We keep getting asked for a small hollow rotary indexing platform by people who build assembly and test machines. They want a geared turntable with a 60 mm table and a 5:1 ratio that takes their own 40 mm frame servo, with hoses and wires running up through the middle. The motor hangs under their machine plate, and they fit it themselves with hand tools. Its face has a 30 mm pilot, four M4 on a 46 mm circle and an 8 mm shaft, 25 long. Their plates have four M6 on a 70 mm square, and can have a cut-out for the motor end. Their fixtures use six M3 on a 53 mm circle.

It has to carry 7 kg, plus a 230 N push along the axis and 5 N m of tipping. Rate it for 5 N m at the table with 15 N m peaks, and 200 rpm in bursts. I want under 2 arcmin of backlash and at least 30 mm clear through the centre. Without the motor it should fit in 100 x 120 x 75 mm, with everything that turns or sticks out, and weigh under 0.9 kg, because some of these ride on a lift axis. Indoor use, IP40. The customer's drive needs a home signal once a turn, from 24 V. Some will want to add limit switches, so leave them somewhere to screw to.

We'd make 1,200 a year, and it shouldn't cost us more than about €180 each. The work goes to a precision turning and milling shop. They grind round surfaces and hob gears, but they can't grind gear teeth.

The designer's answer:

## What the brief asks of one axis

Heights are from the mounting face, positive toward the table.

- At 15 N m the input needs 3 N m, say 3.2 with losses. At 200 rpm it turns at 1,000 rpm.
- The motor must stand beside a passage of at least 30 mm. I take 33 mm. With a 42 mm square flange, the input axis sits 33/2 + 42/2 = 37.5 mm from the table's.
- Backlash is the hardest target. A centre distance 0.04 mm too long opens 2 x 0.04 x tan 20.8° / 31.25 = 3.3 arcmin, so ordinary boring tolerances would use up the 2 arcmin.

## Getting round an open centre

| Choice | Option | At the brief's limits | Result |
|---|---|---|---|
| Drive | Belt | An 80 mm wheel still pulls 375 N, through about five 3 mm teeth of a 16 mm pulley | Too springy |
| | Pinion inside a ring | Centres of 35 mm or more need an 87.5 mm ring; with rim and wall, about 102 mm wide | Over 100 mm |
| | Pinion outside a ring | 62.5 mm ring, under the table | Taken |
| Table bearing | Bought crossed roller, 30 x 55 x 10 | Any hub inside it narrows the 30 mm passage | Out |
| | Bought, 35 x 60 x 10 | As wide as the table | Out |
| | Raceway ground in the table | 50 mm roller circle round a 33 mm bore | Taken |
| Motor joint | Separate coupling | 10 mm stub and 25 mm motor shaft below the journal: 89 mm high | Over 75 mm |
| | Motor shaft inside the input shaft | 68 mm high | Taken |

## Teeth that the shop can finish

The teeth are normal module 0.5, 24 on 120. A helix of 16.26° gives exactly 37.5 mm centres, and an overlap of 8 x sin 16.26° / (π x 0.5) = 1.4 for smooth running. At 15 N m the mesh carries 15 / 0.03125 = 480 N, with 182 N pushing the wheels apart and 140 N of thrust. Tooth bending is about 480 / (8 x 0.5 x 0.4) = 300 MPa.

Carburised and ground teeth would last longer, but the shop can't grind them and the price leaves little for sending them out. Both wheels are therefore 42CrMo4 at 30 HRC, ground on their seats first, hobbed last and not quenched afterwards. Of the work on these two wheels, only the nitriding goes outside.

A profile shift of +0.8 lifts the pinion's roots to 12.05 mm, just clear of its 12.01 mm journal. The ring gear takes -0.8.

The ring gear is shrunk onto the table by 0.07 ± 0.015 mm. At the loosest that gives 9.3 MPa, and 0.12 x 9.3 x π x 55² / 2 x 6.9 = 36.6 N m, say 35.

## Setting the backlash

The bearing carrier is turned on two centres 0.4 mm apart. Turning it 6° either way moves the pinion 0.4 x sin 6° = 0.04 mm. Four M2.5 screws through slotted ears lock it. The mesh tries to turn it with at most 513 N x 0.4 mm = 0.2 N m, while the screws hold about 4 x 1,400 N x 0.12 x 18.5 mm = 12 N m.

The motor flange has its own four screws and clears the ears, so changing a motor or flange leaves the setting alone.

## The table's bearing

Fifty-two rollers, 3 mm across and crossed in turn, run in a V ground in the table. The inner V is split between a sleeve and a retainer ring, so the rollers can be loaded. With every load at its worst, one roller sees about 140 N: 42 N from the payload, push and tipping, the rest from the mesh. On 1.94 mm of flank that is √(72 x 115,000 / (π x 1.5)) = 1,330 MPa before preload, against a usual static limit of 4,000.

Five M3 screws hold the sleeve. A sixth would lie under the motor boss.

## The input shaft

Two 6001 bearings stand 12.5 mm apart, with the mesh 8.5 mm beyond the front one. At 5 N m the front bearing carries 171 x 21 / 12.5 = 287 N. With preload and thrust the equivalent load is 0.56 x 287 + 1.5 x 227 = 500 N, or about 17,500 h at 1,000 rpm. Two nested wave washers give 180 N of preload, more than the 140 N thrust at peak.

The shaft's end is a four-slot collet, closed on the motor shaft by a collar with one M3 screw. An M6 hole in the flange reaches the screw.

## Pieces

| Piece | Material | Process, and what it asks |
|---|---|---|
| Housing | 6061-T6 | Milled from two sides, side threads from two more; black anodised, seats masked |
| Motor flange | 6061-T6 | Milled; one bore for motor and carrier |
| Table | 16MnCr5 | Turned, carburised at the raceway, ground; wheel relief in the V |
| Inner sleeve | 100Cr6 | Turned, induction hardened, ground; threads clear of the hard zone |
| Retainer ring | 100Cr6 | Turned, hardened, ground; notches in place of thin webs |
| Ring gear | 42CrMo4 | Turned, ground, hobbed |
| Input shaft | 42CrMo4 | Turned, ground, hobbed, slit; run-out beside the teeth |
| Bearing carrier | 11SMnPb30 | Turned on two centres, ears milled |
| Spacer, clamp collar | C45 | Turned; collar slit |
| Sensor bracket, home flag | 304 | Laser cut, one bend each |

Bought: rollers, ball bearings, wave washers, circlip, two slim lip seals (60 x 70 x 4 and 37 x 47 x 4), slotted photo sensor, clinch nuts, a spring pin, screws, washers and plugs.

## Wires and the home signal

The platform has no wiring of its own. The customer's hoses pass through the bore, flared to 35.2 mm at the top. A flag on the table enters the sensor's 5 mm slot once a turn. The sensor runs on 5 to 24 V, and the customer's lead plugs into its three-pole socket.

## Assembly and service

1. Shrink the ring gear onto the table; add sleeve, rollers and retainer ring.
2. Screw this bearing to the housing from below, and press in both seals.
3. Build the input cartridge, and enter it with a twist to follow the helix.
4. Turn the carrier until the mesh just closes at its tightest place, lock it, and gauge the backlash all round.
5. Fit the motor flange, plugs, flag and sensor.

To fit a motor, bolt it on, take out a plug, turn the input until the collar's screw shows, tighten it at 2 N m, and put the plug back.

## Check against the brief

- **Interfaces, 60 mm table, 5:1:** met: 30 mm pilot, four M4 on 46 mm, 8 mm bore ending 26 mm from the motor's face; four 6.6 mm holes on 70 mm; six M3 on 53 mm; 120 / 24 teeth. A 47 mm register, 3.5 deep, also centres the fixture.
- **Passage:** met, 33 mm.
- **Envelope:** met, 89 x 110 x 68 mm with the sensor bracket slid right out. The base is 85 wide; the turning flag sweeps 89.
- **Mass:** about 0.74 kg estimated; to be tested on the scales.
- **7 kg, 230 N, 5 N m tipping:** met; the roller stress is worked out above, and the sleeve's five M3 screws clamp it with about 1.2 / (0.2 x 0.003) = 2,000 N each.
- **5 and 15 N m:** to be tested. The collet is one open point: an estimated 5 N m of grip at the loosest fit, against 3.2. The teeth are the other: their flank pressure, and the limits for nitrided 42CrMo4, must be worked out before release.
- **200 rpm:** met; the outer seal's lip runs at 0.63 m/s, where nitrile usually takes several. The rollers' 50 mm x 200 rpm is 10,000, where greased crossed rollers usually take some tens of thousands.
- **Backlash:** to be tested. Run-outs of 0.005 and 0.01 mm would leave 2 x 0.015 x tan 20.8° / 31.25 = 1.3 arcmin at the loosest place. Each 10 K of warming adds about 0.36, as the aluminium housing outgrows the steel wheels, and cooling tightens the mesh; the setting must be worked out for the temperature range.
- **IP40:** to be tested, with the motor on.
- **Home signal:** once a turn is met, by one flag 4.5 mm deep in the slot. 24 V is the top of the sensor's range, so its supply tolerance is to be confirmed; the drive's input must suit NPN.
- **Limit switches:** met, by two M3 threads in each of two opposite sides of the base and three pairs of M2.5 in the table's rim. Dogs that reach out more than 8 mm could hit the home sensor.
- **€180:** not costed; every piece has to be priced at 1,200 a year first. Hobbed and nitrided teeth, the raceway in the table and the sheet brackets serve it.

Trade-offs, still to be agreed with the buyer:

- A 100 W servo gives about 1.5 N m at the table continuously, and 5 N m only as its peak. The buyer must say whether 5 and 15 N m rate the platform alone.
- The table also winds up under load, by an estimated 1.9 arcmin at 5 N m.
- The stage can be driven backwards, so an unbalanced load needs a motor with a brake.
- The sensor's plastic ears allow only 0.2 N m on their screws.

design.py (build123d, millimetres) builds the pieces and their assembly, and ends with product, the parts list, where each made piece names the folder of its shop programs. Its other words: bodies: what moves as one, the first standing still; joins: how the copies of a body hold; joints: a tree, each at 0 in the pose drawn; flexible: thin and springy; couples: gears, screws, belts and cables; order: each copy with the way it comes from, and how far; show: about six seconds of the product at work; stands: false if it is held, hung or bolted down; mounted: what a wall, door or bench holds; carries: the load of its use; yearly: how many are made in a year; spec: the ratings, loads, sizes and flows of such a product; lead: screwed in along its way; tools: tool points with their payload. Part 1 of 2:

FILE: design.py
"""Hollow rotary indexing platform, 60 mm table, 5:1, for a 40 mm frame servo.

A helical pinion on the input shaft drives a ring gear on the table, which is also the outer ring of a crossed roller bearing.
Each round piece is built about its own axis. Heights (_Z) count from the mounting face toward the table;
y runs from the table's axis to the input's.
"""

import math

from build123d import *


EDGE, FINE_EDGE = 0.3, 0.15  # broken edges, and the mouths of holes
LEAD_IN = 0.5  # chamfer of seats and spigots
ROOT_R = 0.6  # inside corners of hardened rings
TAP_DRILL = {2.5: 2.05, 3: 2.5, 4: 3.3, 6: 5}
CLEARANCE = {2.5: 2.9, 3: 3.4}
CBORE_D = 5.8  # for an M3 cap screw
CAP_HEAD = {2.5: (4.5, 2), 3: (5.5, 2.5)}  # ISO 4762: head diameter, key

# Gears: hobbed last on their ground seats and nitrided, so that no quench moves them; not carburised and ground
CENTRES = 37.5
MODULE = 0.5  # normal module
PINION_TEETH, GEAR_TEETH = 24, 120
PRESSURE_ANGLE = 20
SHIFT = 0.8  # plus on the pinion, whose roots so clear its journal, and minus on the ring gear
HELIX = math.degrees(math.acos(MODULE * (PINION_TEETH + GEAR_TEETH) / (2 * CENTRES)))  # pinion right, ring gear left
BACKLASH = 0.004  # off each wheel's teeth: 0.9 arcmin at the table
RATIO = GEAR_TEETH / PINION_TEETH
PINION_PITCH_D = 2 * CENTRES / (1 + RATIO)
GEAR_PITCH_D = PINION_PITCH_D * RATIO
PINION_TIP_D, GEAR_TIP_D = PINION_PITCH_D + 2 * MODULE * (1 + SHIFT), GEAR_PITCH_D + 2 * MODULE * (1 - SHIFT)
MESH_Z, PINION_FACE, GEAR_FACE = 8, 9, 8
PINION_Z0, PINION_Z1 = MESH_Z - PINION_FACE / 2, MESH_Z + PINION_FACE / 2
GEAR_Z0, GEAR_Z1 = MESH_Z - GEAR_FACE / 2, MESH_Z + GEAR_FACE / 2
GEAR_BORE, GEAR_PRESS = 55, 0.07  # shrunk on at 180 C, +-0.015: holds 35 N m at its loosest

# Housing
BASE, BASE_T, CORNER_R = 85, 10, 3
BLOCK, BLOCK_Z, BLEND_R = 42, 15, 6
BLOCK_END = CENTRES + BLOCK / 2
BOSS_Z, BOSS_START = -12, 17  # the boss under the motor flange
RELIEF, PAD_EDGE, PAD_R = 0.5, 21, 5  # the base bears on two pads and on its block end
MOUNT_PITCH, MOUNT_D = 70, 6.6  # ISO 273 clearance for M6
DOWEL_D, DOWEL_AT = 5, [(-39, 29), (39, -29)]  # H7, for ISO 8734 pins
BORE = 33  # masked in anodising, like the seats and the plain holes
WALL_D, WALL_Z = 76, 19
STEP_D, SCALLOP_D = 90, 13  # the step round the wall, cut off by the base's sides and clear of the bolts' washers
SIDE_HOLE_PITCH, SIDE_THREAD, SIDE_DRILLED = 13, 6, 7.5  # two M3 in each side, for the user's limit switches
GEAR_ROOM_D, FLOOR_Z = 65.5, 3.3  # the floor breaks cleanly into the carrier's seat
HUB_D, HUB_Z, REGISTER_Z = 49, 14.5, 13  # the hub that carries the bearing
PINION_ROOM_D, PINION_ROOM_Z = 19, 13  # clears the front bearing's inner ring
END_GAP = 0.1  # the floor of the carrier's seat is the front outer ring's second shoulder; the ears seat first
CARRIER_ROOM_Z = PINION_Z0 + END_GAP
HUB_SCREW_R, HUB_SCREW_ANGLES = 20, (30, 150, 210, 270, 330)
POCKET_W, POCKET_Z, HUB_SCREW_Z = 6.2, 5.5, 6.5
HEAD_POCKET_D, HEAD_POCKET_DEPTH = 5, 3  # they take the retainer's screw heads and clock the bearing
BLIND_THREAD, BLIND_DRILLED = 7.5, 9.5  # tapped holes in boss and block

# Crossed roller bearing
ROLLER_D, ROLLER_L, ROLLERS = 3, 2.9, 52  # full complement, 0.7 free in all; graded to the gauged raceways for a light preload
RACE_R, RACE_Z, RACE_GAP = 25, 18.5, 0.3
VEE = ROLLER_D / math.sqrt(2)  # from a roller's centre to the bottom of either V
VEE_MOUTH = VEE - RACE_GAP
VEE_RELIEF_W, VEE_RELIEF_R = 0.9, 27.3  # run-out for the grinding wheel
INNER_R, OUTER_R = RACE_R - RACE_GAP, RACE_R + RACE_GAP
PILOT_D, PILOT_PLAY = 35, 0.02  # the sleeve's neck centres retainer and hub
SLEEVE_Z0, BORE_END_Z = REGISTER_Z + 0.2, 29
SLEEVE_Z1, FLARE_D = 31.5, 35.2  # the bore's mouth is flared for the user's cables
SLEEVE_RIM_Z, SLEEVE_BODY_Z, SLEEVE_BODY_D = 21.3, 27.2, 45.6
SLEEVE_THREAD_Z, SLEEVE_TAPPED_Z, SLEEVE_DRILLED_Z = 21, 25.3, 26.1  # above the hardened zone, and blind to keep the grease in
RETAINER_SCREW_R, RETAINER_SCREWS = 20.5, 3

# Table and seals
TABLE_D, TABLE_Z = 60, 35
TABLE_LIP_D, TABLE_LIP_Z = 46, 22
TABLE_RECESS_D = 47  # H7, ground with the raceway: centres the fixture over 3.5 mm
FIXTURE_R, FIXTURE_HOLES, FIXTURE_THREAD, FIXTURE_DRILLED = 26.5, 6, 6, 7.5  # M3
LOCATOR_D, LOCATOR_DEPTH, LOCATOR_DRILLED, LOCATOR_ANGLE = 3, 5, 6, 15  # two of H7
DOG_ANGLES, DOG_SPREAD, DOG_Z = (0, 180, 270), 30, 25.5  # pairs of M2.5 in the rim, for the user's limit dogs
RIM_THREAD, RIM_DRILLED = 3.4, 4.2  # for the dogs and the flag
SEAL_W, OUTER_SEAL_D, INNER_SEAL_BORE = 4, 70, 37
SEAL_WALL, SEAL_PRESS, LIP_SQUEEZE = 1.2, 0.15, 0.2  # a side
OUTER_SEAL_Z, INNER_SEAL_Z = WALL_Z - SEAL_W, SLEEVE_Z1 - SEAL_W

# Motor flange: face of a 40 mm frame servo, pilot 30, 4 x M4 on 46
MOTOR_Z, MOTOR_PILOT_D, MOTOR_BOLT_R, MOTOR_SHAFT_D = -33, 30, 23, 8
MOTOR_MOUTH_D = 4.8
MOTOR_THREAD, MOTOR_DRILLED = 9, 11.5
FLANGE_SCREW_R, FLANGE_SCREW_ANGLE, FLANGE_SCREW_Z = 18.25, 15, -26.5
ACCESS_X, ACCESS_Z, ACCESS_THREAD = 10, -23, 7.5  # two M6 holes to the collar screw
PLUG_SUNK = 0.5
PLUG_L = 5
NECK_ROOM_D, EAR_ROOM_W, EAR_ROOM_R, EAR_ROOM_PLAY = 31, 14, 3.1, 0.35  # room for the carrier through all its setting

# Input bearings: two 6001-2RS C3, back to back, on a k5 journal. The front one locates the shaft both ways,
# and wave washers preload the pair through the rear one.
BEARING_BORE, BEARING_D, BEARING_W = 12, 28, 8
JOURNAL_D = BEARING_BORE + 0.01  # k5; with the front seat it takes about 0.009 of the 0.018 of C3 clearance
FRONT_SEAT_D, REAR_SEAT_D = BEARING_D - 0.01, BEARING_D + 0.01  # M6, and H6 for the ring that the springs push
REAR_BEARING_Z, FRONT_BEARING_Z = -17, PINION_Z0 - BEARING_W
SPACER_Z, SPACER_D, SPACER_BORE = REAR_BEARING_Z + BEARING_W, 16, 12.1
WAVE_D, WAVE_BORE, WAVE_T, WAVE_H, WAVE_WASHERS = 27.6, 22, 0.4, 1.3, 2  # nested, 2.3 high when free: they outweigh the helix's thrust at peak torque
RIB_BORE = 23
RIB_Z = SPACER_Z + WAVE_H + (WAVE_WASHERS - 1) * WAVE_T
CIRCLIP_T, CIRCLIP_GROOVE_D, CIRCLIP_GROOVE_W = 1, 11.5, 1.1  # DIN 471 12 x 1
CIRCLIP_LUG, CIRCLIP_BACK, CIRCLIP_EYE, CIRCLIP_LUG_W, CIRCLIP_GAP = 3.3, 1.8, 1.7, 3.4, 3.3
GROOVE_Z0 = REAR_BEARING_Z - CIRCLIP_T  # the circlip bears on this wall
GROOVE_Z1 = GROOVE_Z0 + CIRCLIP_GROOVE_W

# Bearing carrier: turning it by 6 degrees either way moves the pinion 0.04 into or out of the mesh; four screws of its own lock it
CARRIER_D, CARRIER_PLAY, ECCENTRIC = 31, 0.03, 0.4
CARRIER_Z0, CARRIER_Z1 = REAR_BEARING_Z - 0.5, PINION_Z0
SPIGOT_PLAY, CARRIER_NECK_D = 0.02, 30.4  # the spigot runs true with the bearings, and centres the motor flange
LOCK_R, LOCK_ANGLE, LOCK_SWING, LOCK_SLOT_W = 18.5, 48, 6, 3  # about the eccentric's centre
LOCK_SLOT_L = 2 * LOCK_R * math.sin(math.radians(LOCK_SWING))
EAR_T, EAR_R, EAR_ROOT_R = 2.5, 2.7, 1.6
EAR_Z = BOSS_Z - EAR_T

# Input shaft
SHAFT_Z0, COLLET_D, COLLET_SLOT_W = -27, 11, 1
COLLET_PLAY, SHOULDER_Z = 0.01, -19  # g6 in the collar; the slots end at the shoulder
COLLET_NECK_D, COLLET_NECK_W = 10, 3  # the collar clears the fingers' roots, and they give there
SHAFT_BORE_Z, SHAFT_DRILLED_Z = -7, -6  # for a motor shaft 25 long; H7 in the collet
UNDERCUT_D, UNDERCUT_RAMP = 8.2, 0.4  # behind the collet, where the rear bearing's press fit closes the bore
RELIEF_D, RELIEF_W = 11.6, 0.9  # run-out for the wheel beside the teeth
COLLET_POSE, COLLAR_POSE = 10, 60  # angles of the slots and of the slit, with the table at home

# Clamp collar
COLLAR_D, COLLAR_T = 25, SHOULDER_Z - SHAFT_Z0
COLLAR_SLIT, COLLAR_NOTCH_R = 1.3, 7.2
COLLAR_FLAT_R, COLLAR_FLAT_ANGLE = 11.6, 210
COLLAR_SCREW_X, COLLAR_SEAT_Y = 9, 3.5
PIN_D, PIN_L, PIN_WALL, PIN_SLOT = 1.5, 8, 0.3, 0.2  # ISO 8752, flush with the rim: keeps a slack collar under the access hole
PIN_Z, PIN_ANGLE, PIN_ROOM_D = -24.5, 180, 1.7  # its tip stands in a hole across one slot of the collet
COLLAR_PIN_ANGLE = PIN_ANGLE + COLLET_POSE - COLLAR_POSE

# Home sensor, its bracket and its flag
# Both sheets are bent to a radius of one thickness.
SHEET = 1
BRACKET_W, BRACKET_H, BRACKET_Y1 = 26, 16, 62.5
BRACKET_Y0 = 41
SLOT_W, SLOT_PITCH = 3.4, 13
UPRIGHT_SLOT = (4, 15)  # its ends, up from the foot's underside; left free for a sensor that reads a flag on the user's fixture
FOOT_SLOT = (51, 59.5)  # the bracket slides 2 each way with the sensor on it; the slot ends a thickness short of the bend
SENSOR_SCREW_Y, BRACKET_SCREW_Y = 46, 55
NUT_D, NUT_H, NUT_SHANK_D, NUT_SHANK_L = 6.3, 1.5, 4.2, 0.9  # M3 clinch nuts in the foot carry the sensor
WASHER_D, WASHER_BORE, WASHER_T = 7, 3.2, 0.5  # ISO 7089
SENSOR_Y, SENSOR_L, SENSOR_W, SENSOR_H = 40, 13.5, 5.6, 13
SENSOR_GAP, SENSOR_THROAT, SENSOR_EAR_W, SENSOR_EAR_T = 5, 7, 7.5, 2.5
SENSOR_Z = BLOCK_Z + SHEET + NUT_H
SOCKET_W, SOCKET_H, SOCKET_DEPTH, SOCKET_PITCH = 3.5, 6, 4.5, 1.5  # JST ZH, 3 poles
FLAG_SEAT_Y, FLAG_REACH, FLAG_T = 29, 15.5, 1.5
FLAG_W, FLAG_H, FLAG_TIP_W, FLAG_TIP_R, FLAG_ROOT = 14, 10.5, 6, 1, 5
FLAG_SCREW_PITCH, FLAG_SCREW_H = 8, 7.5  # M2.5
FLAG_Z = SENSOR_Z + (SENSOR_H - FLAG_T) / 2


def polar(r, angles, centre=(0, 0)):
    return [(centre[0] + r * math.cos(math.radians(a)), centre[1] + r * math.sin(math.radians(a))) for a in angles]


def evenly(count, start=0):
    return [start + 360 * k / count for k in range(count)]


MOUNT_AT = [(x * MOUNT_PITCH / 2, y * MOUNT_PITCH / 2) for x, y in ((1, 1), (-1, 1), (-1, -1), (1, -1))]
HUB_SCREW_AT = polar(HUB_SCREW_R, HUB_SCREW_ANGLES)
RETAINER_SCREW_AT = polar(RETAINER_SCREW_R, evenly(RETAINER_SCREWS))
FLANGE_HOLE_AT = polar(FLANGE_SCREW_R, evenly(4, FLANGE_SCREW_ANGLE))
FLANGE_SCREW_AT = [(x, y + CENTRES) for x, y in FLANGE_HOLE_AT]
LOCK_ANGLES = evenly(4, LOCK_ANGLE)
LOCK_SCREW_AT = polar(LOCK_R, LOCK_ANGLES, (ECCENTRIC, CENTRES))
MOTOR_BOLT_AT = polar(MOTOR_BOLT_R, evenly(4, 45))
FIXTURE_AT = polar(FIXTURE_R, evenly(FIXTURE_HOLES))
LOCATOR_AT = polar(FIXTURE_R, evenly(2, LOCATOR_ANGLE))
SLOT_X = (-SLOT_PITCH / 2, SLOT_PITCH / 2)
SENSOR_SCREW_AT = [(x, SENSOR_SCREW_Y) for x in SLOT_X]
BRACKET_SCREW_AT = [(x, BRACKET_SCREW_Y) for x in SLOT_X]
FLAG_SCREW_X = (-FLAG_SCREW_PITCH / 2, FLAG_SCREW_PITCH / 2)
ON_END = (Align.CENTER, Align.CENTER, Align.MIN)


def from_below(z):
    """A face at height z that looks toward the motor."""
    return Location((0, 0, z), (180, 0, 0))


def below(points, z):
    return [Pos(x, y) * from_below(z) for x, y in points]


def above(points, z):
    return [Pos(x, y, z) for x, y in points]


def radial(r, angle, z):
    """A face at radius r that looks outward."""
    return Rot(0, 0, angle) * Pos(r, 0, z) * Rot(0, 90, 0)


def half_section(*corners, rounds=()):
    """The section of a turned piece, from corners (radius, height) or (radius, height, chamfer); those in rounds get a root radius."""
    with BuildSketch(Plane.XZ) as section:
        Polygon(*[c[:2] for c in corners], align=None)
        for r, z, size in (c for c in corners if len(c) == 3):
            chamfer(section.vertices().sort_by_distance((r, z, 0))[0], size)
        for r, z in rounds:
            fillet(section.vertices().sort_by_distance((r, z, 0))[0], ROOT_R)
    return section.sketch


def helical_teeth(teeth, face, hand, shift):
    """An involute wheel from z = 0 to face, with a tooth on +x at half height; hand is 1 for right, -1 for left."""
    helix = math.radians(HELIX)
    pitch_r = MODULE * teeth / (2 * math.cos(helix))
    pressure = math.atan(math.tan(math.radians(PRESSURE_ANGLE)) / math.cos(helix))
    base_r, root_r, tip_r = pitch_r * math.cos(pressure), pitch_r + (shift - 1.25) * MODULE, pitch_r + (shift + 1) * MODULE
    thickness = (math.pi / 2 + 2 * shift * math.tan(math.radians(PRESSURE_ANGLE))) * MODULE / math.cos(helix) - BACKLASH
    twist = hand * math.degrees(face * math.tan(helix) / pitch_r)

    def half_tooth(r):
        roll = math.acos(min(base_r / r, 1))
        return math.degrees(thickness / (2 * pitch_r) + math.tan(pressure) - pressure - math.tan(roll) + roll)

    foot_r = root_r + 0.25 * MODULE  # below it the root is round
    radii = [foot_r + (tip_r - foot_r) * k / 6 for k in range(7)]
    edges = []
    for middle in evenly(teeth, -twist / 2):
        rising = [polar(r, [middle - half_tooth(r)])[0] for r in radii]
        falling = [polar(r, [middle + half_tooth(r)])[0] for r in reversed(radii)]
        gap = polar(root_r, [middle + 180 / teeth]) + polar(foot_r, [middle + 360 / teeth - half_tooth(foot_r)])
        edges += [
            Edge.make_spline([Vector(p) for p in rising]),
            Edge.make_three_point_arc(rising[-1], polar(tip_r, [middle])[0], falling[0]),
            Edge.make_spline([Vector(p) for p in falling]),
            Edge.make_three_point_arc(falling[-1], *gap),
        ]
    return Solid.extrude_linear_with_rotation(Face(Wire(edges)), (0, 0, 0), (0, 0, face), twist)


def base_outline():
    with BuildSketch() as outline:
        Rectangle(BASE, BASE)
        Rectangle(BLOCK, BLOCK_END, align=(Align.CENTER, Align.MIN))
        blends = [v for v in outline.vertices() if abs(v.X) < BLOCK * 0.6 and v.Y < BLOCK_END - 1]
        fillet([v for v in outline.vertices() if v not in blends], CORNER_R)
        fillet([v for v in outline.vertices() if abs(abs(v.X) - BLOCK / 2) + abs(v.Y - BASE / 2) < 0.01], BLEND_R)
    return outline.sketch


def block_outline():
    """The round step, blended into the input block."""
    with BuildSketch() as outline:
        Circle(STEP_D / 2)
        Rectangle(BLOCK, BLOCK_END, align=(Align.CENTER, Align.MIN))
        fillet(outline.vertices().group_by(Axis.Y)[-1], CORNER_R)
        fillet([v for v in outline.vertices() if abs(abs(v.X) - BLOCK / 2) < 0.01 and v.Y < BASE / 2], BLEND_R)
    return outline.sketch


def hub_screw_notches(width):
    """Round each hub screw, and open toward the bore."""
    with BuildSketch() as notches:
        for angle in HUB_SCREW_ANGLES:
            with Locations(polar(HUB_SCREW_R - width / 2, [angle])):
                SlotCenterToCenter(width, width, rotation=angle)
    return notches.sketch


def side_holes():
    return [Rot(0, 0, angle) * Pos(0, side * SIDE_HOLE_PITCH / 2) * radial(BASE / 2, 0, BASE_T / 2) for angle in evenly(2) for side in (-1, 1)]


def make_housing():
    with BuildPart() as housing:
        # Boss under the motor flange, base plate, input block with the step, and round wall
        with BuildSketch(Plane.XY.offset(BOSS_Z)):
            with Locations((0, (BOSS_START + BLOCK_END) / 2)):
                RectangleRounded(BLOCK, BLOCK_END - BOSS_START, CORNER_R)
        extrude(amount=-BOSS_Z)
        chamfer(housing.edges().group_by(Axis.Z)[0], EDGE)
        extrude(base_outline(), BASE_T)
        with BuildSketch(Plane.XY.offset(BASE_T)):
            add(block_outline())
            add(base_outline(), mode=Mode.INTERSECT)
            with Locations(MOUNT_AT):
                Circle(SCALLOP_D / 2, mode=Mode.SUBTRACT)
        extrude(amount=BLOCK_Z - BASE_T)
        Cylinder(WALL_D / 2, WALL_Z, align=ON_END)
        chamfer(housing.edges().group_by(Axis.Z)[-1], EDGE)

        # Relief of the mounting face, which leaves the pads
        with BuildSketch():
            with Locations((0, BOSS_START)):
                Rectangle(2 * BASE, BASE, align=(Align.CENTER, Align.MAX))
            with Locations(*[(side * (PAD_EDGE + BASE / 2), -PAD_EDGE - BASE / 2) for side in (-1, 1)]):
                RectangleRounded(BASE, BASE, PAD_R, mode=Mode.SUBTRACT)
        extrude(amount=RELIEF, mode=Mode.SUBTRACT)

        # Through bore, register, hub, gear room and seal seat
        revolve(half_section(
            (0, 0), (BORE / 2, 0), (BORE / 2, REGISTER_Z), (PILOT_D / 2, REGISTER_Z),
            (PILOT_D / 2, HUB_Z, EDGE), (HUB_D / 2, HUB_Z), (HUB_D / 2, FLOOR_Z), (GEAR_ROOM_D / 2, FLOOR_Z),
            (GEAR_ROOM_D / 2, OUTER_SEAL_Z), (OUTER_SEAL_D / 2, OUTER_SEAL_Z), (OUTER_SEAL_D / 2, WALL_Z - LEAD_IN),
            (OUTER_SEAL_D / 2 + LEAD_IN, WALL_Z), (0, WALL_Z)), Axis.Z, mode=Mode.SUBTRACT)

        # Seat of the carrier, whose floor stops the front bearing, and the pinion's room, which opens into the gear's
        with Locations(below([(ECCENTRIC, CENTRES)], BOSS_Z)):
            CounterSinkHole(CARRIER_D / 2, CARRIER_D / 2 + EDGE, CARRIER_ROOM_Z - BOSS_Z, 90)
        with Locations(below([(0, CENTRES)], BOSS_Z)):
            Hole(PINION_ROOM_D / 2, PINION_ROOM_Z - BOSS_Z)

        # Screws round the bore, in pockets that open into it
        extrude(hub_screw_notches(POCKET_W), POCKET_Z, mode=Mode.SUBTRACT)
        mouths = housing.edges().filter_by_position(Axis.Z, RELIEF, RELIEF)
        chamfer([e for e in mouths if BORE / 2 + EDGE < math.hypot(e.center().X, e.center().Y) < HUB_D / 2 and e.center().Y < BOSS_START - 1], EDGE)
        with Locations(below(HUB_SCREW_AT, POCKET_Z)):
            Hole(CBORE_D / 2, HUB_SCREW_Z - POCKET_Z)
            Hole(CLEARANCE[3] / 2, HUB_Z - POCKET_Z)
        with Locations(above(RETAINER_SCREW_AT, HUB_Z)):
            Hole(HEAD_POCKET_D / 2, HEAD_POCKET_DEPTH)

        # Mounting and dowel holes
        for points, d in ((MOUNT_AT, MOUNT_D), (DOWEL_AT, DOWEL_D)):
            with Locations(below(points, 0) + above(points, BASE_T)):
                CounterSinkHole(d / 2, d / 2 + FINE_EDGE, BASE_T, 90)

        # Threads for the motor flange, the bracket, the carrier's lock and the sides
        for places, d, thread, drilled in (
                (below(FLANGE_SCREW_AT, BOSS_Z) + above(BRACKET_SCREW_AT, BLOCK_Z), 3, BLIND_THREAD, BLIND_DRILLED),
                (below(LOCK_SCREW_AT, BOSS_Z), 2.5, BLIND_THREAD, BLIND_DRILLED), (side_holes(), 3, SIDE_THREAD, SIDE_DRILLED)):
            with Locations(places):
                CounterSinkHole(d / 2, d / 2 + FINE_EDGE, thread, 90)
                Hole(TAP_DRILL[d] / 2, drilled)
    return housing.part


def ears(width, corner_r, play=0):
    """The carrier's four ears, or the room for them."""
    with BuildSketch() as lugs:
        with Locations((ECCENTRIC, 0)), PolarLocations(0, 4, LOCK_ANGLE):
            RectangleRounded(LOCK_R + EAR_R + play, width, corner_r, align=(Align.MIN, Align.CENTER))
    return lugs.sketch


def make_motor_flange():
    with BuildPart() as flange:
        with BuildSketch(Plane.XY.offset(MOTOR_Z)):
            RectangleRounded(BLOCK, BLOCK, CORNER_R)
        extrude(amount=BOSS_Z - MOTOR_Z)
        chamfer(flange.edges().group_by(Axis.Z)[0], LEAD_IN)
        chamfer(flange.edges().group_by(Axis.Z)[-1], EDGE)

        # One bore centres the motor and sits on the carrier's spigot; the flange clears the carrier's ears and screws, and seats on the boss
        revolve(half_section(
            (0, MOTOR_Z), (MOTOR_PILOT_D / 2 + EDGE, MOTOR_Z), (MOTOR_PILOT_D / 2, MOTOR_Z + EDGE), (MOTOR_PILOT_D / 2, EAR_Z - 2 * EDGE),
            (MOTOR_PILOT_D / 2 + EDGE, EAR_Z - EDGE), (NECK_ROOM_D / 2, EAR_Z - EDGE), (NECK_ROOM_D / 2, BOSS_Z), (0, BOSS_Z)), Axis.Z, mode=Mode.SUBTRACT)
        with BuildSketch(Plane.XY.offset(CARRIER_Z0)):
            add(ears(EAR_ROOM_W, EAR_ROOM_R, EAR_ROOM_PLAY))
        extrude(amount=BOSS_Z - CARRIER_Z0, mode=Mode.SUBTRACT)

        with Locations(below(MOTOR_BOLT_AT, MOTOR_Z)):
            CounterSinkHole(4 / 2, MOTOR_MOUTH_D / 2, MOTOR_THREAD, 90)
            Hole(TAP_DRILL[4] / 2, MOTOR_DRILLED)
        with Locations(below(FLANGE_HOLE_AT, MOTOR_Z)):
            CounterSinkHole(CBORE_D / 2, CBORE_D / 2 + EDGE, FLANGE_SCREW_Z - MOTOR_Z, 90)
            Hole(CLEARANCE[3] / 2, BOSS_Z - MOTOR_Z)
        with Locations(access_holes()):
            CounterSinkHole(6 / 2, 6 / 2 + FINE_EDGE, ACCESS_THREAD, 90)
            Hole(TAP_DRILL[6] / 2, BLOCK / 2)
    return flange.part


def access_holes():
    return [Rot(0, 0, angle) * Pos(ACCESS_X, BLOCK / 2, ACCESS_Z) * Rot(-90, 0, 0) for angle in evenly(2)]


def flag_holes():
    return [Pos(x, FLAG_SEAT_Y, FLAG_Z + FLAG_SCREW_H) * Rot(-90, 0, 0) for x in FLAG_SCREW_X]


def dog_holes():
    return [radial(TABLE_D / 2, angle + side * DOG_SPREAD / 2, DOG_Z) for angle in DOG_ANGLES for side in (-1, 1)]


def make_table():
    """Output table and outer bearing ring in one piece, with the ring gear's seat."""
    with BuildPart() as table:
        seat = (GEAR_BORE + GEAR_PRESS) / 2
        revolve(half_section(
            (0, GEAR_Z0), (seat, GEAR_Z0, LEAD_IN), (seat, GEAR_Z1), (TABLE_D / 2, GEAR_Z1, EDGE), (TABLE_D / 2, TABLE_Z, LEAD_IN), (0, TABLE_Z),
            rounds=[(seat, GEAR_Z1)]), Axis.Z)

        # Bore with the V raceway, the lip and the recess
        relief_starts = RACE_R + VEE - VEE_RELIEF_W / 2
        revolve(half_section(
            (0, GEAR_Z0), (OUTER_R + LEAD_IN, GEAR_Z0), (OUTER_R, GEAR_Z0 + LEAD_IN), (OUTER_R, RACE_Z - VEE_MOUTH),
            (relief_starts, RACE_Z - VEE_RELIEF_W / 2), (VEE_RELIEF_R, RACE_Z - VEE_RELIEF_W / 2),
            (VEE_RELIEF_R, RACE_Z + VEE_RELIEF_W / 2), (relief_starts, RACE_Z + VEE_RELIEF_W / 2),
            (OUTER_R, RACE_Z + VEE_MOUTH), (OUTER_R, TABLE_LIP_Z), (TABLE_LIP_D / 2, TABLE_LIP_Z, EDGE), (TABLE_LIP_D / 2, INNER_SEAL_Z),
            (TABLE_RECESS_D / 2, INNER_SEAL_Z), (TABLE_RECESS_D / 2, TABLE_Z - LEAD_IN), (TABLE_RECESS_D / 2 + LEAD_IN, TABLE_Z), (0, TABLE_Z),
            rounds=[(OUTER_R, TABLE_LIP_Z)]), Axis.Z, mode=Mode.SUBTRACT)

        with Locations(above(FIXTURE_AT, TABLE_Z)):
            CounterSinkHole(3 / 2, 3 / 2 + FINE_EDGE, FIXTURE_THREAD, 90)
            Hole(TAP_DRILL[3] / 2, FIXTURE_DRILLED)
        with Locations(above(LOCATOR_AT, TABLE_Z)):
            CounterSinkHole(LOCATOR_D / 2, LOCATOR_D / 2 + FINE_EDGE, LOCATOR_DEPTH, 90)
            Hole(LOCATOR_D / 2 - 0.05, LOCATOR_DRILLED)

        # Seat of the flag, and the threads in the rim
        with Locations((0, FLAG_SEAT_Y, FLAG_Z)):
            Box(TABLE_D, TABLE_D, TABLE_Z, align=(Align.CENTER, Align.MIN, Align.MIN), mode=Mode.SUBTRACT)
        with Locations(flag_holes() + dog_holes()):
            Hole(2.5 / 2, RIM_THREAD)
            Hole(TAP_DRILL[2.5] / 2, RIM_DRILLED)
    return table.part


def make_ring_gear():
    with BuildPart() as gear:
        with Locations((0, 0, GEAR_Z0)):
            add(helical_teeth(GEAR_TEETH, GEAR_FACE, -1, -SHIFT))
        bore = GEAR_BORE / 2
        revolve(half_section(
            (0, GEAR_Z0), (bore + EDGE, GEAR_Z0), (bore, GEAR_Z0 + EDGE), (bore, GEAR_Z1 - ROOT_R), (bore + ROOT_R, GEAR_Z1), (0, GEAR_Z1)), Axis.Z, mode=Mode.SUBTRACT)
    return gear.part


def make_inner_sleeve():
    """Lines the bore, and has the upper flank of the inner V."""
    with BuildPart() as sleeve:
        neck = (PILOT_D - PILOT_PLAY) / 2
        revolve(half_section(
            (BORE / 2, SLEEVE_Z0), (neck, SLEEVE_Z0, EDGE), (neck, RACE_Z), (RACE_R - VEE, RACE_Z), (INNER_R, RACE_Z + VEE_MOUTH),
            (INNER_R, SLEEVE_RIM_Z), (SLEEVE_BODY_D / 2, SLEEVE_RIM_Z), (SLEEVE_BODY_D / 2, SLEEVE_BODY_Z, EDGE),
            (INNER_SEAL_BORE / 2, SLEEVE_BODY_Z), (INNER_SEAL_BORE / 2, SLEEVE_Z1, LEAD_IN), (FLARE_D / 2, SLEEVE_Z1), (BORE / 2, BORE_END_Z),
            rounds=[(neck, RACE_Z), (SLEEVE_BODY_D / 2, SLEEVE_RIM_Z), (INNER_SEAL_BORE / 2, SLEEVE_BODY_Z)]), Axis.Z)
        for points, d in ((HUB_SCREW_AT, 3), (RETAINER_SCREW_AT, 2.5)):
            with Locations(below(points, RACE_Z)):
                Hole(d / 2 + 0.1, SLEEVE_THREAD_Z - RACE_Z)
                Hole(d / 2, SLEEVE_TAPPED_Z - RACE_Z)
                Hole(TAP_DRILL[d] / 2, SLEEVE_DRILLED_Z - RACE_Z)
    return sleeve.part


def make_retainer_ring():
    """Closes the bearing, and has the lower flank of the inner V."""
    with BuildPart() as ring:
        revolve(half_section(
            (PILOT_D / 2, HUB_Z, EDGE), (INNER_R, HUB_Z, EDGE), (INNER_R, RACE_Z - VEE_MOUTH), (RACE_R - VEE, RACE_Z),
            (PILOT_D / 2, RACE_Z, ROOT_R)), Axis.Z)
        # The hub screws pass through notches, which leave no thin web to crack in the quench
        extrude(hub_screw_notches(CLEARANCE[3]), RACE_Z, mode=Mode.SUBTRACT)
        with Locations(above(RETAINER_SCREW_AT, RACE_Z)):
            Hole(CLEARANCE[2.5] / 2)
    return ring.part


def make_input_shaft():
    """In one piece: a collet for the motor's shaft, the journal, and the pinion, whose teeth are the front bearing's shoulder."""
    with BuildPart() as shaft:
        with Locations((0, 0, PINION_Z0)):
            add(helical_teeth(PINION_TEETH, PINION_FACE, 1, SHIFT))
        # The teeth are chamfered where they enter the mesh
        tip = PINION_TIP_D / 2
        revolve(half_section((tip - LEAD_IN, PINION_Z1), (tip + LEAD_IN, PINION_Z1 - 2 * LEAD_IN), (tip + LEAD_IN, PINION_Z1)), Axis.Z, mode=Mode.SUBTRACT)

        collet, neck_z, seat, relief_z = (COLLET_D - COLLET_PLAY) / 2, SHOULDER_Z - COLLET_NECK_W, JOURNAL_D / 2, PINION_Z0 - RELIEF_W
        revolve(half_section(
            (0, SHAFT_Z0), (collet, SHAFT_Z0, FINE_EDGE), (collet, neck_z), (COLLET_NECK_D / 2, neck_z), (COLLET_NECK_D / 2, SHOULDER_Z),
            (seat, SHOULDER_Z, FINE_EDGE), (seat, GROOVE_Z0), (CIRCLIP_GROOVE_D / 2, GROOVE_Z0), (CIRCLIP_GROOVE_D / 2, GROOVE_Z1), (seat, GROOVE_Z1),
            (seat, relief_z), (RELIEF_D / 2, relief_z), (RELIEF_D / 2, PINION_Z0), (0, PINION_Z0)), Axis.Z)
        with Locations(from_below(SHAFT_Z0)):
            CounterSinkHole(MOTOR_SHAFT_D / 2, MOTOR_SHAFT_D / 2 + FINE_EDGE, SHAFT_BORE_Z - SHAFT_Z0, 90)
            Hole(MOTOR_SHAFT_D / 2 - 0.1, SHAFT_DRILLED_Z - SHAFT_Z0)
        revolve(half_section(
            (0, SHOULDER_Z), (MOTOR_SHAFT_D / 2, SHOULDER_Z), (UNDERCUT_D / 2, SHOULDER_Z + UNDERCUT_RAMP),
            (UNDERCUT_D / 2, SHAFT_BORE_Z), (0, SHAFT_BORE_Z)), Axis.Z, mode=Mode.SUBTRACT)
        with BuildSketch(Plane.XY.offset(SHAFT_Z0)):
            with PolarLocations(0, 2, angular_range=180):
                Rectangle(2 * COLLET_D, COLLET_SLOT_W)
        extrude(amount=SHOULDER_Z - SHAFT_Z0, mode=Mode.SUBTRACT)
        with Locations(radial(COLLET_D / 2, PIN_ANGLE, PIN_Z)):
            Hole(PIN_ROOM_D / 2, COLLET_D / 2)
    return shaft.part


def carrier_head():
    with BuildSketch() as head:
        Circle(CARRIER_NECK_D / 2)
        add(ears(LOCK_SLOT_L + 2 * EAR_R, EAR_R - 0.01))
        fillet([v for v in head.vertices() if math.hypot(v.X, v.Y) < CARRIER_NECK_D / 2 + 0.01], EAR_ROOT_R)
    return head.sketch


def make_bearing_carrier():
    with BuildPart() as carrier:
        # Eccentric body, sunk below the boss's face between the ears
        with Locations((ECCENTRIC, 0, BOSS_Z)):
            Cylinder((CARRIER_D - CARRIER_PLAY) / 2, CARRIER_Z1 - BOSS_Z, align=ON_END)
        chamfer(carrier.edges().group_by(Axis.Z)[-1], EDGE)
        with BuildSketch(Plane.XY.offset(BOSS_Z)):
            Circle(CARRIER_D)
            add(carrier_head(), mode=Mode.SUBTRACT)
        extrude(amount=EDGE, mode=Mode.SUBTRACT)

        # Slotted ears, and the spigot
        with BuildSketch(Plane.XY.offset(EAR_Z)):
            add(carrier_head())
            with Locations((ECCENTRIC, 0)), PolarLocations(LOCK_R, 4, LOCK_ANGLE):
                SlotCenterToCenter(LOCK_SLOT_L, LOCK_SLOT_W, rotation=90, mode=Mode.SUBTRACT)
        extrude(amount=EAR_T)
        spigot = (MOTOR_PILOT_D - SPIGOT_PLAY) / 2
        revolve(half_section((0, CARRIER_Z0), (spigot, CARRIER_Z0, EDGE), (spigot, EAR_Z), (0, EAR_Z)), Axis.Z)

        # Two bearing seats, with the rib between them
        rear, front = REAR_SEAT_D / 2, FRONT_SEAT_D / 2
        revolve(half_section(
            (0, CARRIER_Z0), (rear + EDGE, CARRIER_Z0), (rear, CARRIER_Z0 + EDGE), (rear, RIB_Z), (RIB_BORE / 2, RIB_Z),
            (RIB_BORE / 2, FRONT_BEARING_Z), (front, FRONT_BEARING_Z), (front, CARRIER_Z1 - EDGE), (front + EDGE, CARRIER_Z1), (0, CARRIER_Z1)),
            Axis.Z, mode=Mode.SUBTRACT)
    return carrier.part


def make_bearing_spacer():
    """Stops the rear bearing just past the circlip's groove; the wave washers take up all the tolerances."""
    with BuildPart() as spacer:
        Cylinder(SPACER_D / 2, FRONT_BEARING_Z - SPACER_Z, align=ON_END)
        Hole(SPACER_BORE / 2)
    return spacer.part


def collar_pin_seat():
    return radial(COLLAR_D / 2, COLLAR_PIN_ANGLE, PIN_Z - SHAFT_Z0)


def collar_screw_seat():
    return Pos(COLLAR_SCREW_X, COLLAR_SEAT_Y, COLLAR_T / 2) * Rot(-90, 0, 0)


def make_clamp_collar():
    with BuildPart() as collar:
        revolve(half_section(
            (COLLET_D / 2, 0), (COLLAR_D / 2, 0, EDGE), (COLLAR_D / 2, COLLAR_T, EDGE), (COLLET_D / 2, COLLAR_T, EDGE)), Axis.Z)
        with Locations(collar_screw_seat()):
            Cylinder(CBORE_D / 2, COLLAR_D, align=ON_END, mode=Mode.SUBTRACT)
            Hole(CLEARANCE[3] / 2, COLLAR_SEAT_Y)
            Hole(3 / 2, COLLAR_D)
        with Locations(collar_pin_seat()):
            Hole(PIN_D / 2, COLLAR_D / 2)
        with BuildSketch():
            with Locations((-COLLAR_NOTCH_R, 0)):
                Rectangle(COLLAR_D, COLLAR_SLIT, align=(Align.MIN, Align.CENTER))  # slit, and the notch that it hinges on
            with PolarLocations(COLLAR_FLAT_R, 1, COLLAR_FLAT_ANGLE):
                Rectangle(COLLAR_D, COLLAR_D, align=(Align.MIN, Align.CENTER))  # balancing flat
        extrude(amount=COLLAR_T, mode=Mode.SUBTRACT)
    return collar.part


def angle_section(along, up, t):
    """A sheet bent square, seen along x: its outer corner at the origin, one leg along y and one up z."""
    way = math.copysign(1, along)
    with BuildSketch(Plane.YZ) as section:
        Polygon((0, 0), (along, 0), (along, t), (way * t, t), (way * t, up), (0, up), align=None)
        fillet(section.vertices().sort_by_distance((way * t, t, 0))[0], t)
        fillet(section.vertices().sort_by_distance((0, 0, 0))[0], 2 * t)
    return section.sketch


def make_sensor_bracket():
    with BuildPart() as bracket:
        extrude(angle_section(BRACKET_Y0 - BRACKET_Y1, BRACKET_H, SHEET), BRACKET_W / 2, both=True)
        with BuildSketch():
            with Locations([(x, sum(FOOT_SLOT) / 2 - BRACKET_Y1) for x in SLOT_X]):
                SlotOverall(FOOT_SLOT[1] - FOOT_SLOT[0], SLOT_W, rotation=90)
            with Locations([(x, y - BRACKET_Y1) for x, y in SENSOR_SCREW_AT]):
                Circle(NUT_SHANK_D / 2)
        extrude(amount=SHEET, mode=Mode.SUBTRACT)
        with BuildSketch(Plane.XZ):
            with Locations([(x, sum(UPRIGHT_SLOT) / 2) for x in SLOT_X]):
                SlotOverall(UPRIGHT_SLOT[1] - UPRIGHT_SLOT[0], SLOT_W, rotation=90)
        extrude(amount=SHEET, mode=Mode.SUBTRACT)
    return bracket.part


def make_home_flag():
    with BuildPart() as flag:
        extrude(angle_section(FLAG_ROOT, FLAG_H, FLAG_T), FLAG_W / 2, both=True)
        with BuildSketch() as blade:
            Polygon((FLAG_W / 2, FLAG_ROOT), (FLAG_TIP_W / 2, FLAG_REACH), (-FLAG_TIP_W / 2, FLAG_REACH), (-FLAG_W / 2, FLAG_ROOT), align=None)
            fillet(blade.vertices().group_by(Axis.Y)[-1], FLAG_TIP_R)
        extrude(amount=FLAG_T)
        with BuildSketch(Plane.XZ):
            with Locations([(x, FLAG_SCREW_H) for x in FLAG_SCREW_X]):
                Circle(CLEARANCE[2.5] / 2)
        extrude(amount=-FLAG_T, mode=Mode.SUBTRACT)
    return flag.part


def make_home_sensor():
    """Slotted photo sensor: the fork opens toward -y, and a keyed socket lies in its side."""
    with BuildPart() as sensor:
        Box(SENSOR_W, SENSOR_L, SENSOR_H, align=(Align.CENTER, Align.MIN, Align.MIN))
        chamfer(sensor.edges().group_by(Axis.Z)[-1], EDGE)
        with Locations((0, 0, SENSOR_H / 2)):
            Box(SENSOR_W, 2 * SENSOR_THROAT, SENSOR_GAP, mode=Mode.SUBTRACT)
        with BuildSketch():
            with Locations((0, SENSOR_SCREW_Y - SENSOR_Y)):
                SlotCenterToCenter(SLOT_PITCH, SENSOR_EAR_W)
                with GridLocations(SLOT_PITCH, 0, 2, 1):
                    Circle(CLEARANCE[3] / 2, mode=Mode.SUBTRACT)
        extrude(amount=SENSOR_EAR_T)
        socket = Plane((SENSOR_W / 2, (SENSOR_THROAT + SENSOR_L) / 2, SENSOR_H - SOCKET_H / 2 - 1), x_dir=(0, 1, 0), z_dir=(1, 0, 0))
        with BuildSketch(socket):
            Rectangle(SOCKET_W, SOCKET_H)
            with Locations((SOCKET_W / 2, 0)):
                Rectangle(SOCKET_PITCH, SOCKET_PITCH)  # key
            with GridLocations(0, SOCKET_PITCH, 1, 3):
                Circle(SOCKET_PITCH / 6, mode=Mode.SUBTRACT)  # pins
        extrude(amount=-SOCKET_DEPTH, mode=Mode.SUBTRACT)
    return sensor.part


def make_lip_seal(shaft_d, seat_d):
    """Slim seal without a spring, drawn free: its back faces the air at the top, its lip leans in toward the grease."""
    r, seat = shaft_d / 2 - LIP_SQUEEZE, seat_d / 2 + SEAL_PRESS
    with BuildPart() as seal:
        revolve(half_section(
            (seat, 0, EDGE), (seat, SEAL_W, EDGE), (r + 1.2, SEAL_W), (r + 1, SEAL_W - SEAL_WALL), (r, 1.2), (r + 0.6, 0.7),
            (r + 2, SEAL_W - SEAL_WALL), (seat - SEAL_WALL, SEAL_W - SEAL_WALL), (seat - SEAL_WALL, 0)), Axis.Z)
    return seal.part


def make_roller():
    with BuildPart() as roller:
        Cylinder(ROLLER_D / 2, ROLLER_L)
        chamfer(roller.edges().filter_by(GeomType.CIRCLE), 0.2)
    return roller.part


def make_bearing_inner_ring():
    with BuildPart() as ring:
        Cylinder(17.1 / 2, BEARING_W, align=ON_END)
        Hole(BEARING_BORE / 2)
        chamfer(ring.edges().filter_by(GeomType.CIRCLE).group_by(SortBy.RADIUS)[0], EDGE)
    return ring.part


def make_bearing_outer_ring():
    """With the balls and both seals."""
    with BuildPart() as ring:
        revolve(half_section(
            (BEARING_D / 2, 0, EDGE), (BEARING_D / 2, BEARING_W, EDGE), (11.4, BEARING_W), (11.4, BEARING_W - EDGE),
            (8.65, BEARING_W - EDGE), (8.65, EDGE), (11.4, EDGE), (11.4, 0)), Axis.Z)
    return ring.part


def make_wave_washer():
    """Three waves, at its working height."""
    rise = (WAVE_H - WAVE_T) / 2
    rims = [Edge.make_spline([(*polar(d / 2, [a])[0], rise + rise * math.cos(math.radians(3 * a))) for a in evenly(36)], periodic=True) for d in (WAVE_BORE, WAVE_D)]
    with BuildPart() as washer:
        extrude(Face.make_surface_from_curves(*rims), amount=WAVE_T, dir=(0, 0, 1))
    return washer.part


def make_collar_pin():
    with BuildPart() as pin:
        revolve(half_section((PIN_D / 2 - PIN_WALL, -PIN_L), (PIN_D / 2, -PIN_L, FINE_EDGE), (PIN_D / 2, 0, FINE_EDGE), (PIN_D / 2 - PIN_WALL, 0)), Axis.Z)
        Box(PIN_SLOT, PIN_D, PIN_L, align=(Align.CENTER, Align.MAX, Align.MAX), mode=Mode.SUBTRACT)
    return pin.part


def make_clinch_nut():
    with BuildPart() as nut:
        revolve(half_section((3 / 2, -NUT_SHANK_L), (NUT_SHANK_D / 2, -NUT_SHANK_L), (NUT_SHANK_D / 2, 0), (NUT_D / 2, 0), (NUT_D / 2, NUT_H), (3 / 2, NUT_H)), Axis.Z)
    return nut.part


def make_sensor_washer():
    with BuildPart() as washer:
        Cylinder(WASHER_D / 2, WASHER_T, align=ON_END)
        Hole(WASHER_BORE / 2)
    return washer.part


def make_sensor_screw():
    """ISO 7380 M3 x 5: the flag passes over its low head."""
    with BuildPart() as screw:
        revolve(half_section((0, -5), (1.5, -5, 0.36), (1.5, 0), (2.85, 0), (2.85, 0.25), (2.6, 0.66), (1.3, 1.65), (0, 1.65)), Axis.Z)
        with BuildSketch(Plane.XY.offset(1.65)):
            RegularPolygon(2 / 2, 6, major_radius=False)
        extrude(amount=-1, mode=Mode.SUBTRACT)
    return screw.part


def make_circlip():
    inner, across = CIRCLIP_GROOVE_D / 2, (CIRCLIP_GAP + CIRCLIP_LUG_W) / 2
    with BuildPart() as ring:
        with BuildSketch() as flat:
            with Locations((0, 0.2 * CIRCLIP_BACK)):
                Circle(inner + 0.8 * CIRCLIP_BACK)
            with Locations((-across, -0.6 * inner), (across, -0.6 * inner)):
                Rectangle(CIRCLIP_LUG_W, inner + CIRCLIP_LUG, align=(Align.CENTER, Align.MAX))
            Circle(inner + CIRCLIP_LUG, mode=Mode.INTERSECT)
            Circle(inner, mode=Mode.SUBTRACT)
            Rectangle(CIRCLIP_GAP, inner + 2 * CIRCLIP_LUG, align=(Align.CENTER, Align.MAX), mode=Mode.SUBTRACT)
            fillet(flat.vertices(), 0.15 * CIRCLIP_BACK)
            down = math.sqrt((inner + CIRCLIP_LUG - CIRCLIP_EYE) ** 2 - across**2)
            with Locations((-across, -down), (across, -down)):
                Circle(CIRCLIP_EYE / 2, mode=Mode.SUBTRACT)
        extrude(amount=CIRCLIP_T)
    return ring.part


def make_cap_screw(d, length):
    head, key = CAP_HEAD[d]
    with BuildPart() as screw:
        revolve(half_section((0, -length), (d / 2, -length, 0.12 * d), (d / 2, 0), (head / 2, 0), (head / 2, d, 0.1 * d), (0, d)), Axis.Z)
        with BuildSketch(Plane.XY.offset(d)):
            RegularPolygon(key / 2, 6, major_radius=False)
        extrude(amount=-0.55 * d, mode=Mode.SUBTRACT)
    return screw.part


def make_access_plug():
    with BuildPart() as plug:
        revolve(half_section((0, -PLUG_L), (3, -PLUG_L, 2 * EDGE), (3, 0, EDGE), (0, 0)), Axis.Z)
        with BuildSketch():
            RegularPolygon(3 / 2, 6, major_radius=False)
        extrude(amount=-2, mode=Mode.SUBTRACT)
    return plug.part


PLATFORM = Location(Plane((0, 0, BASE / 2), x_dir=(-1, 0, 0), z_dir=(0, 1, 0)))
INPUT = PLATFORM * Pos(0, CENTRES)
COLLAR = INPUT * Pos(0, 0, SHAFT_Z0) * Rot(0, 0, COLLAR_POSE)
GEAR_POSE = (180 / PINION_TEETH - COLLET_POSE) / RATIO  # a tooth stands in a gap of the pinion


def way(x, y, z):
    """A direction of the platform, in the product's frame."""
    return [-x, z, y]


def place(x, y, z):
    return [-x, z, y + BASE / 2]

if __name__ == "__main__":
    roller, plug, wave_washer, nut, washer = make_roller(), make_access_plug(), make_wave_washer(), make_clinch_nut(), make_sensor_washer()
    inner_ring, outer_ring = make_bearing_inner_ring(), make_bearing_outer_ring()
    hub_screw, flange_screw, retainer_screw = make_cap_screw(3, 18), make_cap_screw(3, 20), make_cap_screw(2.5, 10)
    lock_screw, bracket_screw, sensor_screw, flag_screw = make_cap_screw(2.5, 8), make_cap_screw(3, 6), make_sensor_screw(), make_cap_screw(2.5, 4)
    assembly = Compound(children=[
        PLATFORM * make_housing(),  # Housing-1
        PLATFORM * make_table(),  # Table-1
        PLATFORM * Rot(0, 0, GEAR_POSE) * make_ring_gear(),  # Ring gear-1
        PLATFORM * make_inner_sleeve(),  # Inner sleeve-1
        PLATFORM * make_retainer_ring(),  # Retainer ring-1
        *[PLATFORM * Rot(0, 0, a) * Pos(RACE_R, 0, RACE_Z) * Rot(0, 45 * (-1) ** k, 0) * roller for k, a in enumerate(evenly(ROLLERS))],  # Roller
        *[PLATFORM * at * retainer_screw for at in below(RETAINER_SCREW_AT, HUB_Z)],  # Retainer screw
        *[PLATFORM * at * hub_screw for at in below(HUB_SCREW_AT, HUB_SCREW_Z)],  # Hub screw
        PLATFORM * Pos(0, 0, OUTER_SEAL_Z) * make_lip_seal(TABLE_D, OUTER_SEAL_D),  # Outer seal-1
        PLATFORM * Pos(0, 0, INNER_SEAL_Z) * make_lip_seal(INNER_SEAL_BORE, TABLE_RECESS_D),  # Inner seal-1
        INPUT * make_bearing_carrier(),  # Bearing carrier-1
        *[PLATFORM * at * lock_screw for at in below(LOCK_SCREW_AT, EAR_Z)],  # Lock screw
        INPUT * Rot(0, 0, COLLET_POSE) * make_input_shaft(),  # Input shaft-1
        *[INPUT * Pos(0, 0, z) * inner_ring for z in (REAR_BEARING_Z, FRONT_BEARING_Z)],  # Bearing inner ring
        *[INPUT * Pos(0, 0, z) * outer_ring for z in (REAR_BEARING_Z, FRONT_BEARING_Z)],  # Bearing outer ring
        INPUT * Pos(0, 0, SPACER_Z) * make_bearing_spacer(),  # Bearing spacer-1
        *[INPUT * Pos(0, 0, SPACER_Z + k * WAVE_T) * wave_washer for k in range(WAVE_WASHERS)],  # Wave washer
        INPUT * Pos(0, 0, GROOVE_Z0) * make_circlip(),  # Circlip-1
        COLLAR * make_clamp_collar(),  # Clamp collar-1
        COLLAR * collar_screw_seat() * make_cap_screw(3, 10),  # Collar screw-1
        COLLAR * collar_pin_seat() * make_collar_pin(),  # Collar pin-1
        INPUT * make_motor_flange(),  # Motor flange-1
        *[PLATFORM * at * flange_screw for at in below(FLANGE_SCREW_AT, FLANGE_SCREW_Z)],  # Flange screw
        *[INPUT * at * Pos(0, 0, -PLUG_SUNK) * plug for at in access_holes()],  # Access plug
        PLATFORM * Pos(0, FLAG_SEAT_Y, FLAG_Z) * make_home_flag(),  # Home flag-1
        *[PLATFORM * at * Pos(0, 0, FLAG_T) * flag_screw for at in flag_holes()],  # Flag screw
        PLATFORM * Pos(0, BRACKET_Y1, BLOCK_Z) * make_sensor_bracket(),  # Sensor bracket-1
        *[PLATFORM * at * bracket_screw for at in above(BRACKET_SCREW_AT, BLOCK_Z + SHEET)],  # Bracket screw
        *[PLATFORM * at * nut for at in above(SENSOR_SCREW_AT, BLOCK_Z + SHEET)],  # Clinch nut
        PLATFORM * Pos(0, SENSOR_Y, SENSOR_Z) * make_home_sensor(),  # Home sensor-1
        *[PLATFORM * at * washer for at in above(SENSOR_SCREW_AT, SENSOR_Z + SENSOR_EAR_T)],  # Sensor washer
        *[PLATFORM * at * sensor_screw for at in above(SENSOR_SCREW_AT, SENSOR_Z + SENSOR_EAR_T + WASHER_T)],  # Sensor screw
    ])


def copies(name, count):
    return [f"{name}-{k + 1}" for k in range(count)]


TABLE_SIDE, MOTOR_SIDE, OUTWARD = way(0, 0, 1), way(0, 0, -1), way(0, 1, 0)
PINION_LEAD = math.pi * PINION_PITCH_D / math.tan(math.radians(HELIX))

product = {
    "name": "Hollow rotary indexing platform, 60 mm, 5:1",
    "yearly": 1200,
    "pieces": {
        # Of the housing's hollows only the bore, the seats and the holes are bare; the screw pockets are black
        "Housing": {"folder": "housing", "material": "aluminium 6061-T6", "finish": "#2c2d33 anodised", "inside": "aluminium"},
        "Motor flange": {"folder": "motor_flange", "material": "aluminium 6061-T6", "finish": "#2c2d33 anodised"},
        "Bearing carrier": {"folder": "bearing_carrier", "material": "free-cutting steel 11SMnPb30", "finish": "blackened steel"},
        "Table": {"folder": "table", "material": "case-hardening steel 16MnCr5", "finish": "ground steel"},
        "Inner sleeve": {"folder": "inner_sleeve", "material": "bearing steel 100Cr6", "finish": "ground steel"},
        "Retainer ring": {"folder": "retainer_ring", "material": "bearing steel 100Cr6", "finish": "ground steel"},
        "Input shaft": {"folder": "input_shaft", "material": "alloy steel 42CrMo4", "finish": "ground steel"},
        "Ring gear": {"folder": "ring_gear", "material": "alloy steel 42CrMo4", "finish": "steel"},
        "Bearing spacer": {"folder": "bearing_spacer", "material": "steel C45", "finish": "steel"},
        "Clamp collar": {"folder": "clamp_collar", "material": "steel C45", "finish": "blackened steel"},
        "Sensor bracket": {"folder": "sensor_bracket", "material": "stainless steel 304", "finish": "stainless steel"},
        "Home flag": {"folder": "home_flag", "material": "stainless steel 304", "finish": "stainless steel"},
        "Roller": {"bought": "cylindrical bearing roller 3 x 2.9, 100Cr6, 62 HRC", "material": "bearing steel", "finish": "ground steel", "grams": 0.16},
        "Bearing inner ring": {"bought": "deep groove ball bearing 6001-2RS C3, 12 x 28 x 8", "material": "bearing steel", "finish": "ground steel", "grams": 7},
        "Bearing outer ring": {"bought": "deep groove ball bearing 6001-2RS C3, 12 x 28 x 8", "material": "bearing steel", "finish": "ground steel", "grams": 15},
        "Circlip": {"bought": "shaft circlip DIN 471 12 x 1, groove 11.5 x 1.1", "material": "spring steel", "finish": "blackened spring steel", "grams": 0.5, "flexible": True},
        "Wave washer": {"bought": "wave spring washer for bearing 6001, 27.6 x 22 x 0.4, 90 N", "material": "spring steel", "finish": "bright steel", "grams": 0.69, "flexible": True},
        "Collar pin": {"bought": "slotted spring pin ISO 8752 1.5 x 8, heavy duty, 1.58 kN", "material": "spring steel", "finish": "blackened spring steel", "grams": 0.07, "flexible": True},
        # Slim seals: a DIN 3760 seal of 60 x 80 x 8 has no room in the base. The outer one goes on over a fitting sleeve.
        "Outer seal": {"bought": "rotary shaft seal 60 x 70 x 4, type VC, nbr", "material": "rubber", "finish": "black rubber", "grams": 6},
        "Inner seal": {"bought": "rotary shaft seal 37 x 47 x 4, type G, nbr", "material": "rubber", "finish": "black rubber", "grams": 4},
        "Home sensor": {"bought": "slotted photo sensor, 5 mm gap, 5 to 24 V DC 15 mA, NPN, with keyed 3-pole socket", "material": "PBT", "finish": "black plastic", "grams": 2},
        # The sensor's screws have their washers captive, and a nylon patch. They go in at 0.2 N m only: 15 MPa on its PBT ears.
        "Sensor screw": {"bought": "ISO7380 M3x5", "finish": "blackened steel"},
        "Sensor washer": {"bought": "ISO7089 M3", "finish": "blackened steel"},
        "Clinch nut": {"bought": "CLINCH M3", "finish": "stainless steel"},
        # Cap screws are 12.9, bear on metal, and go in with thread locker: M3 at 1.2 N m, M2.5 at 0.7. The collar screw
        # (2 N m, for 5 N m on the motor's shaft at the loosest fit) and the plugs, which the user works, have a nylon patch instead.
        "Hub screw": {"bought": "ISO4762 M3x18", "finish": "blackened steel"},
        "Flange screw": {"bought": "ISO4762 M3x20", "finish": "blackened steel"},
        "Retainer screw": {"bought": "ISO4762 M2.5x10", "finish": "blackened steel"},
        "Collar screw": {"bought": "ISO4762 M3x10", "finish": "blackened steel"},
        "Bracket screw": {"bought": "ISO4762 M3x6", "finish": "blackened steel"},
        "Lock screw": {"bought": "ISO4762 M2.5x8", "finish": "blackened steel"},
        "Flag screw": {"bought": "ISO4762 M2.5x4", "finish": "blackened steel"},
        "Access plug": {"bought": "ISO4026 M6x5", "finish": "blackened steel"},
    },
    "bodies": {
        "frame": ["Housing-1"],
        "table": ["Table-1", "Ring gear-1", "Inner seal-1", "Home flag-1", *copies("Flag screw", 2)],
        "input": ["Input shaft-1", *copies("Bearing inner ring", 2), "Bearing spacer-1", "Circlip-1", "Clamp collar-1", "Collar screw-1", "Collar pin-1"],
    },
    "joins": [
        ["Ring gear-1", "Table-1", "press"],
        *[[ring, "Input shaft-1", "press"] for ring in copies("Bearing inner ring", 2)],
        ["Bearing outer ring-2", "Bearing carrier-1", "press"],
        ["Collar pin-1", "Clamp collar-1", "press"],
        *[[nut, "Sensor bracket-1", "press"] for nut in copies("Clinch nut", 2)],
        ["Circlip-1", "Input shaft-1", "snap"],
        ["Clamp collar-1", "Input shaft-1", "clamp"],  # snug as sold, drawn tight once the motor's shaft is in the collet
        ["Outer seal-1", "Housing-1", "press"],
        ["Inner seal-1", "Table-1", "press"],
    ],
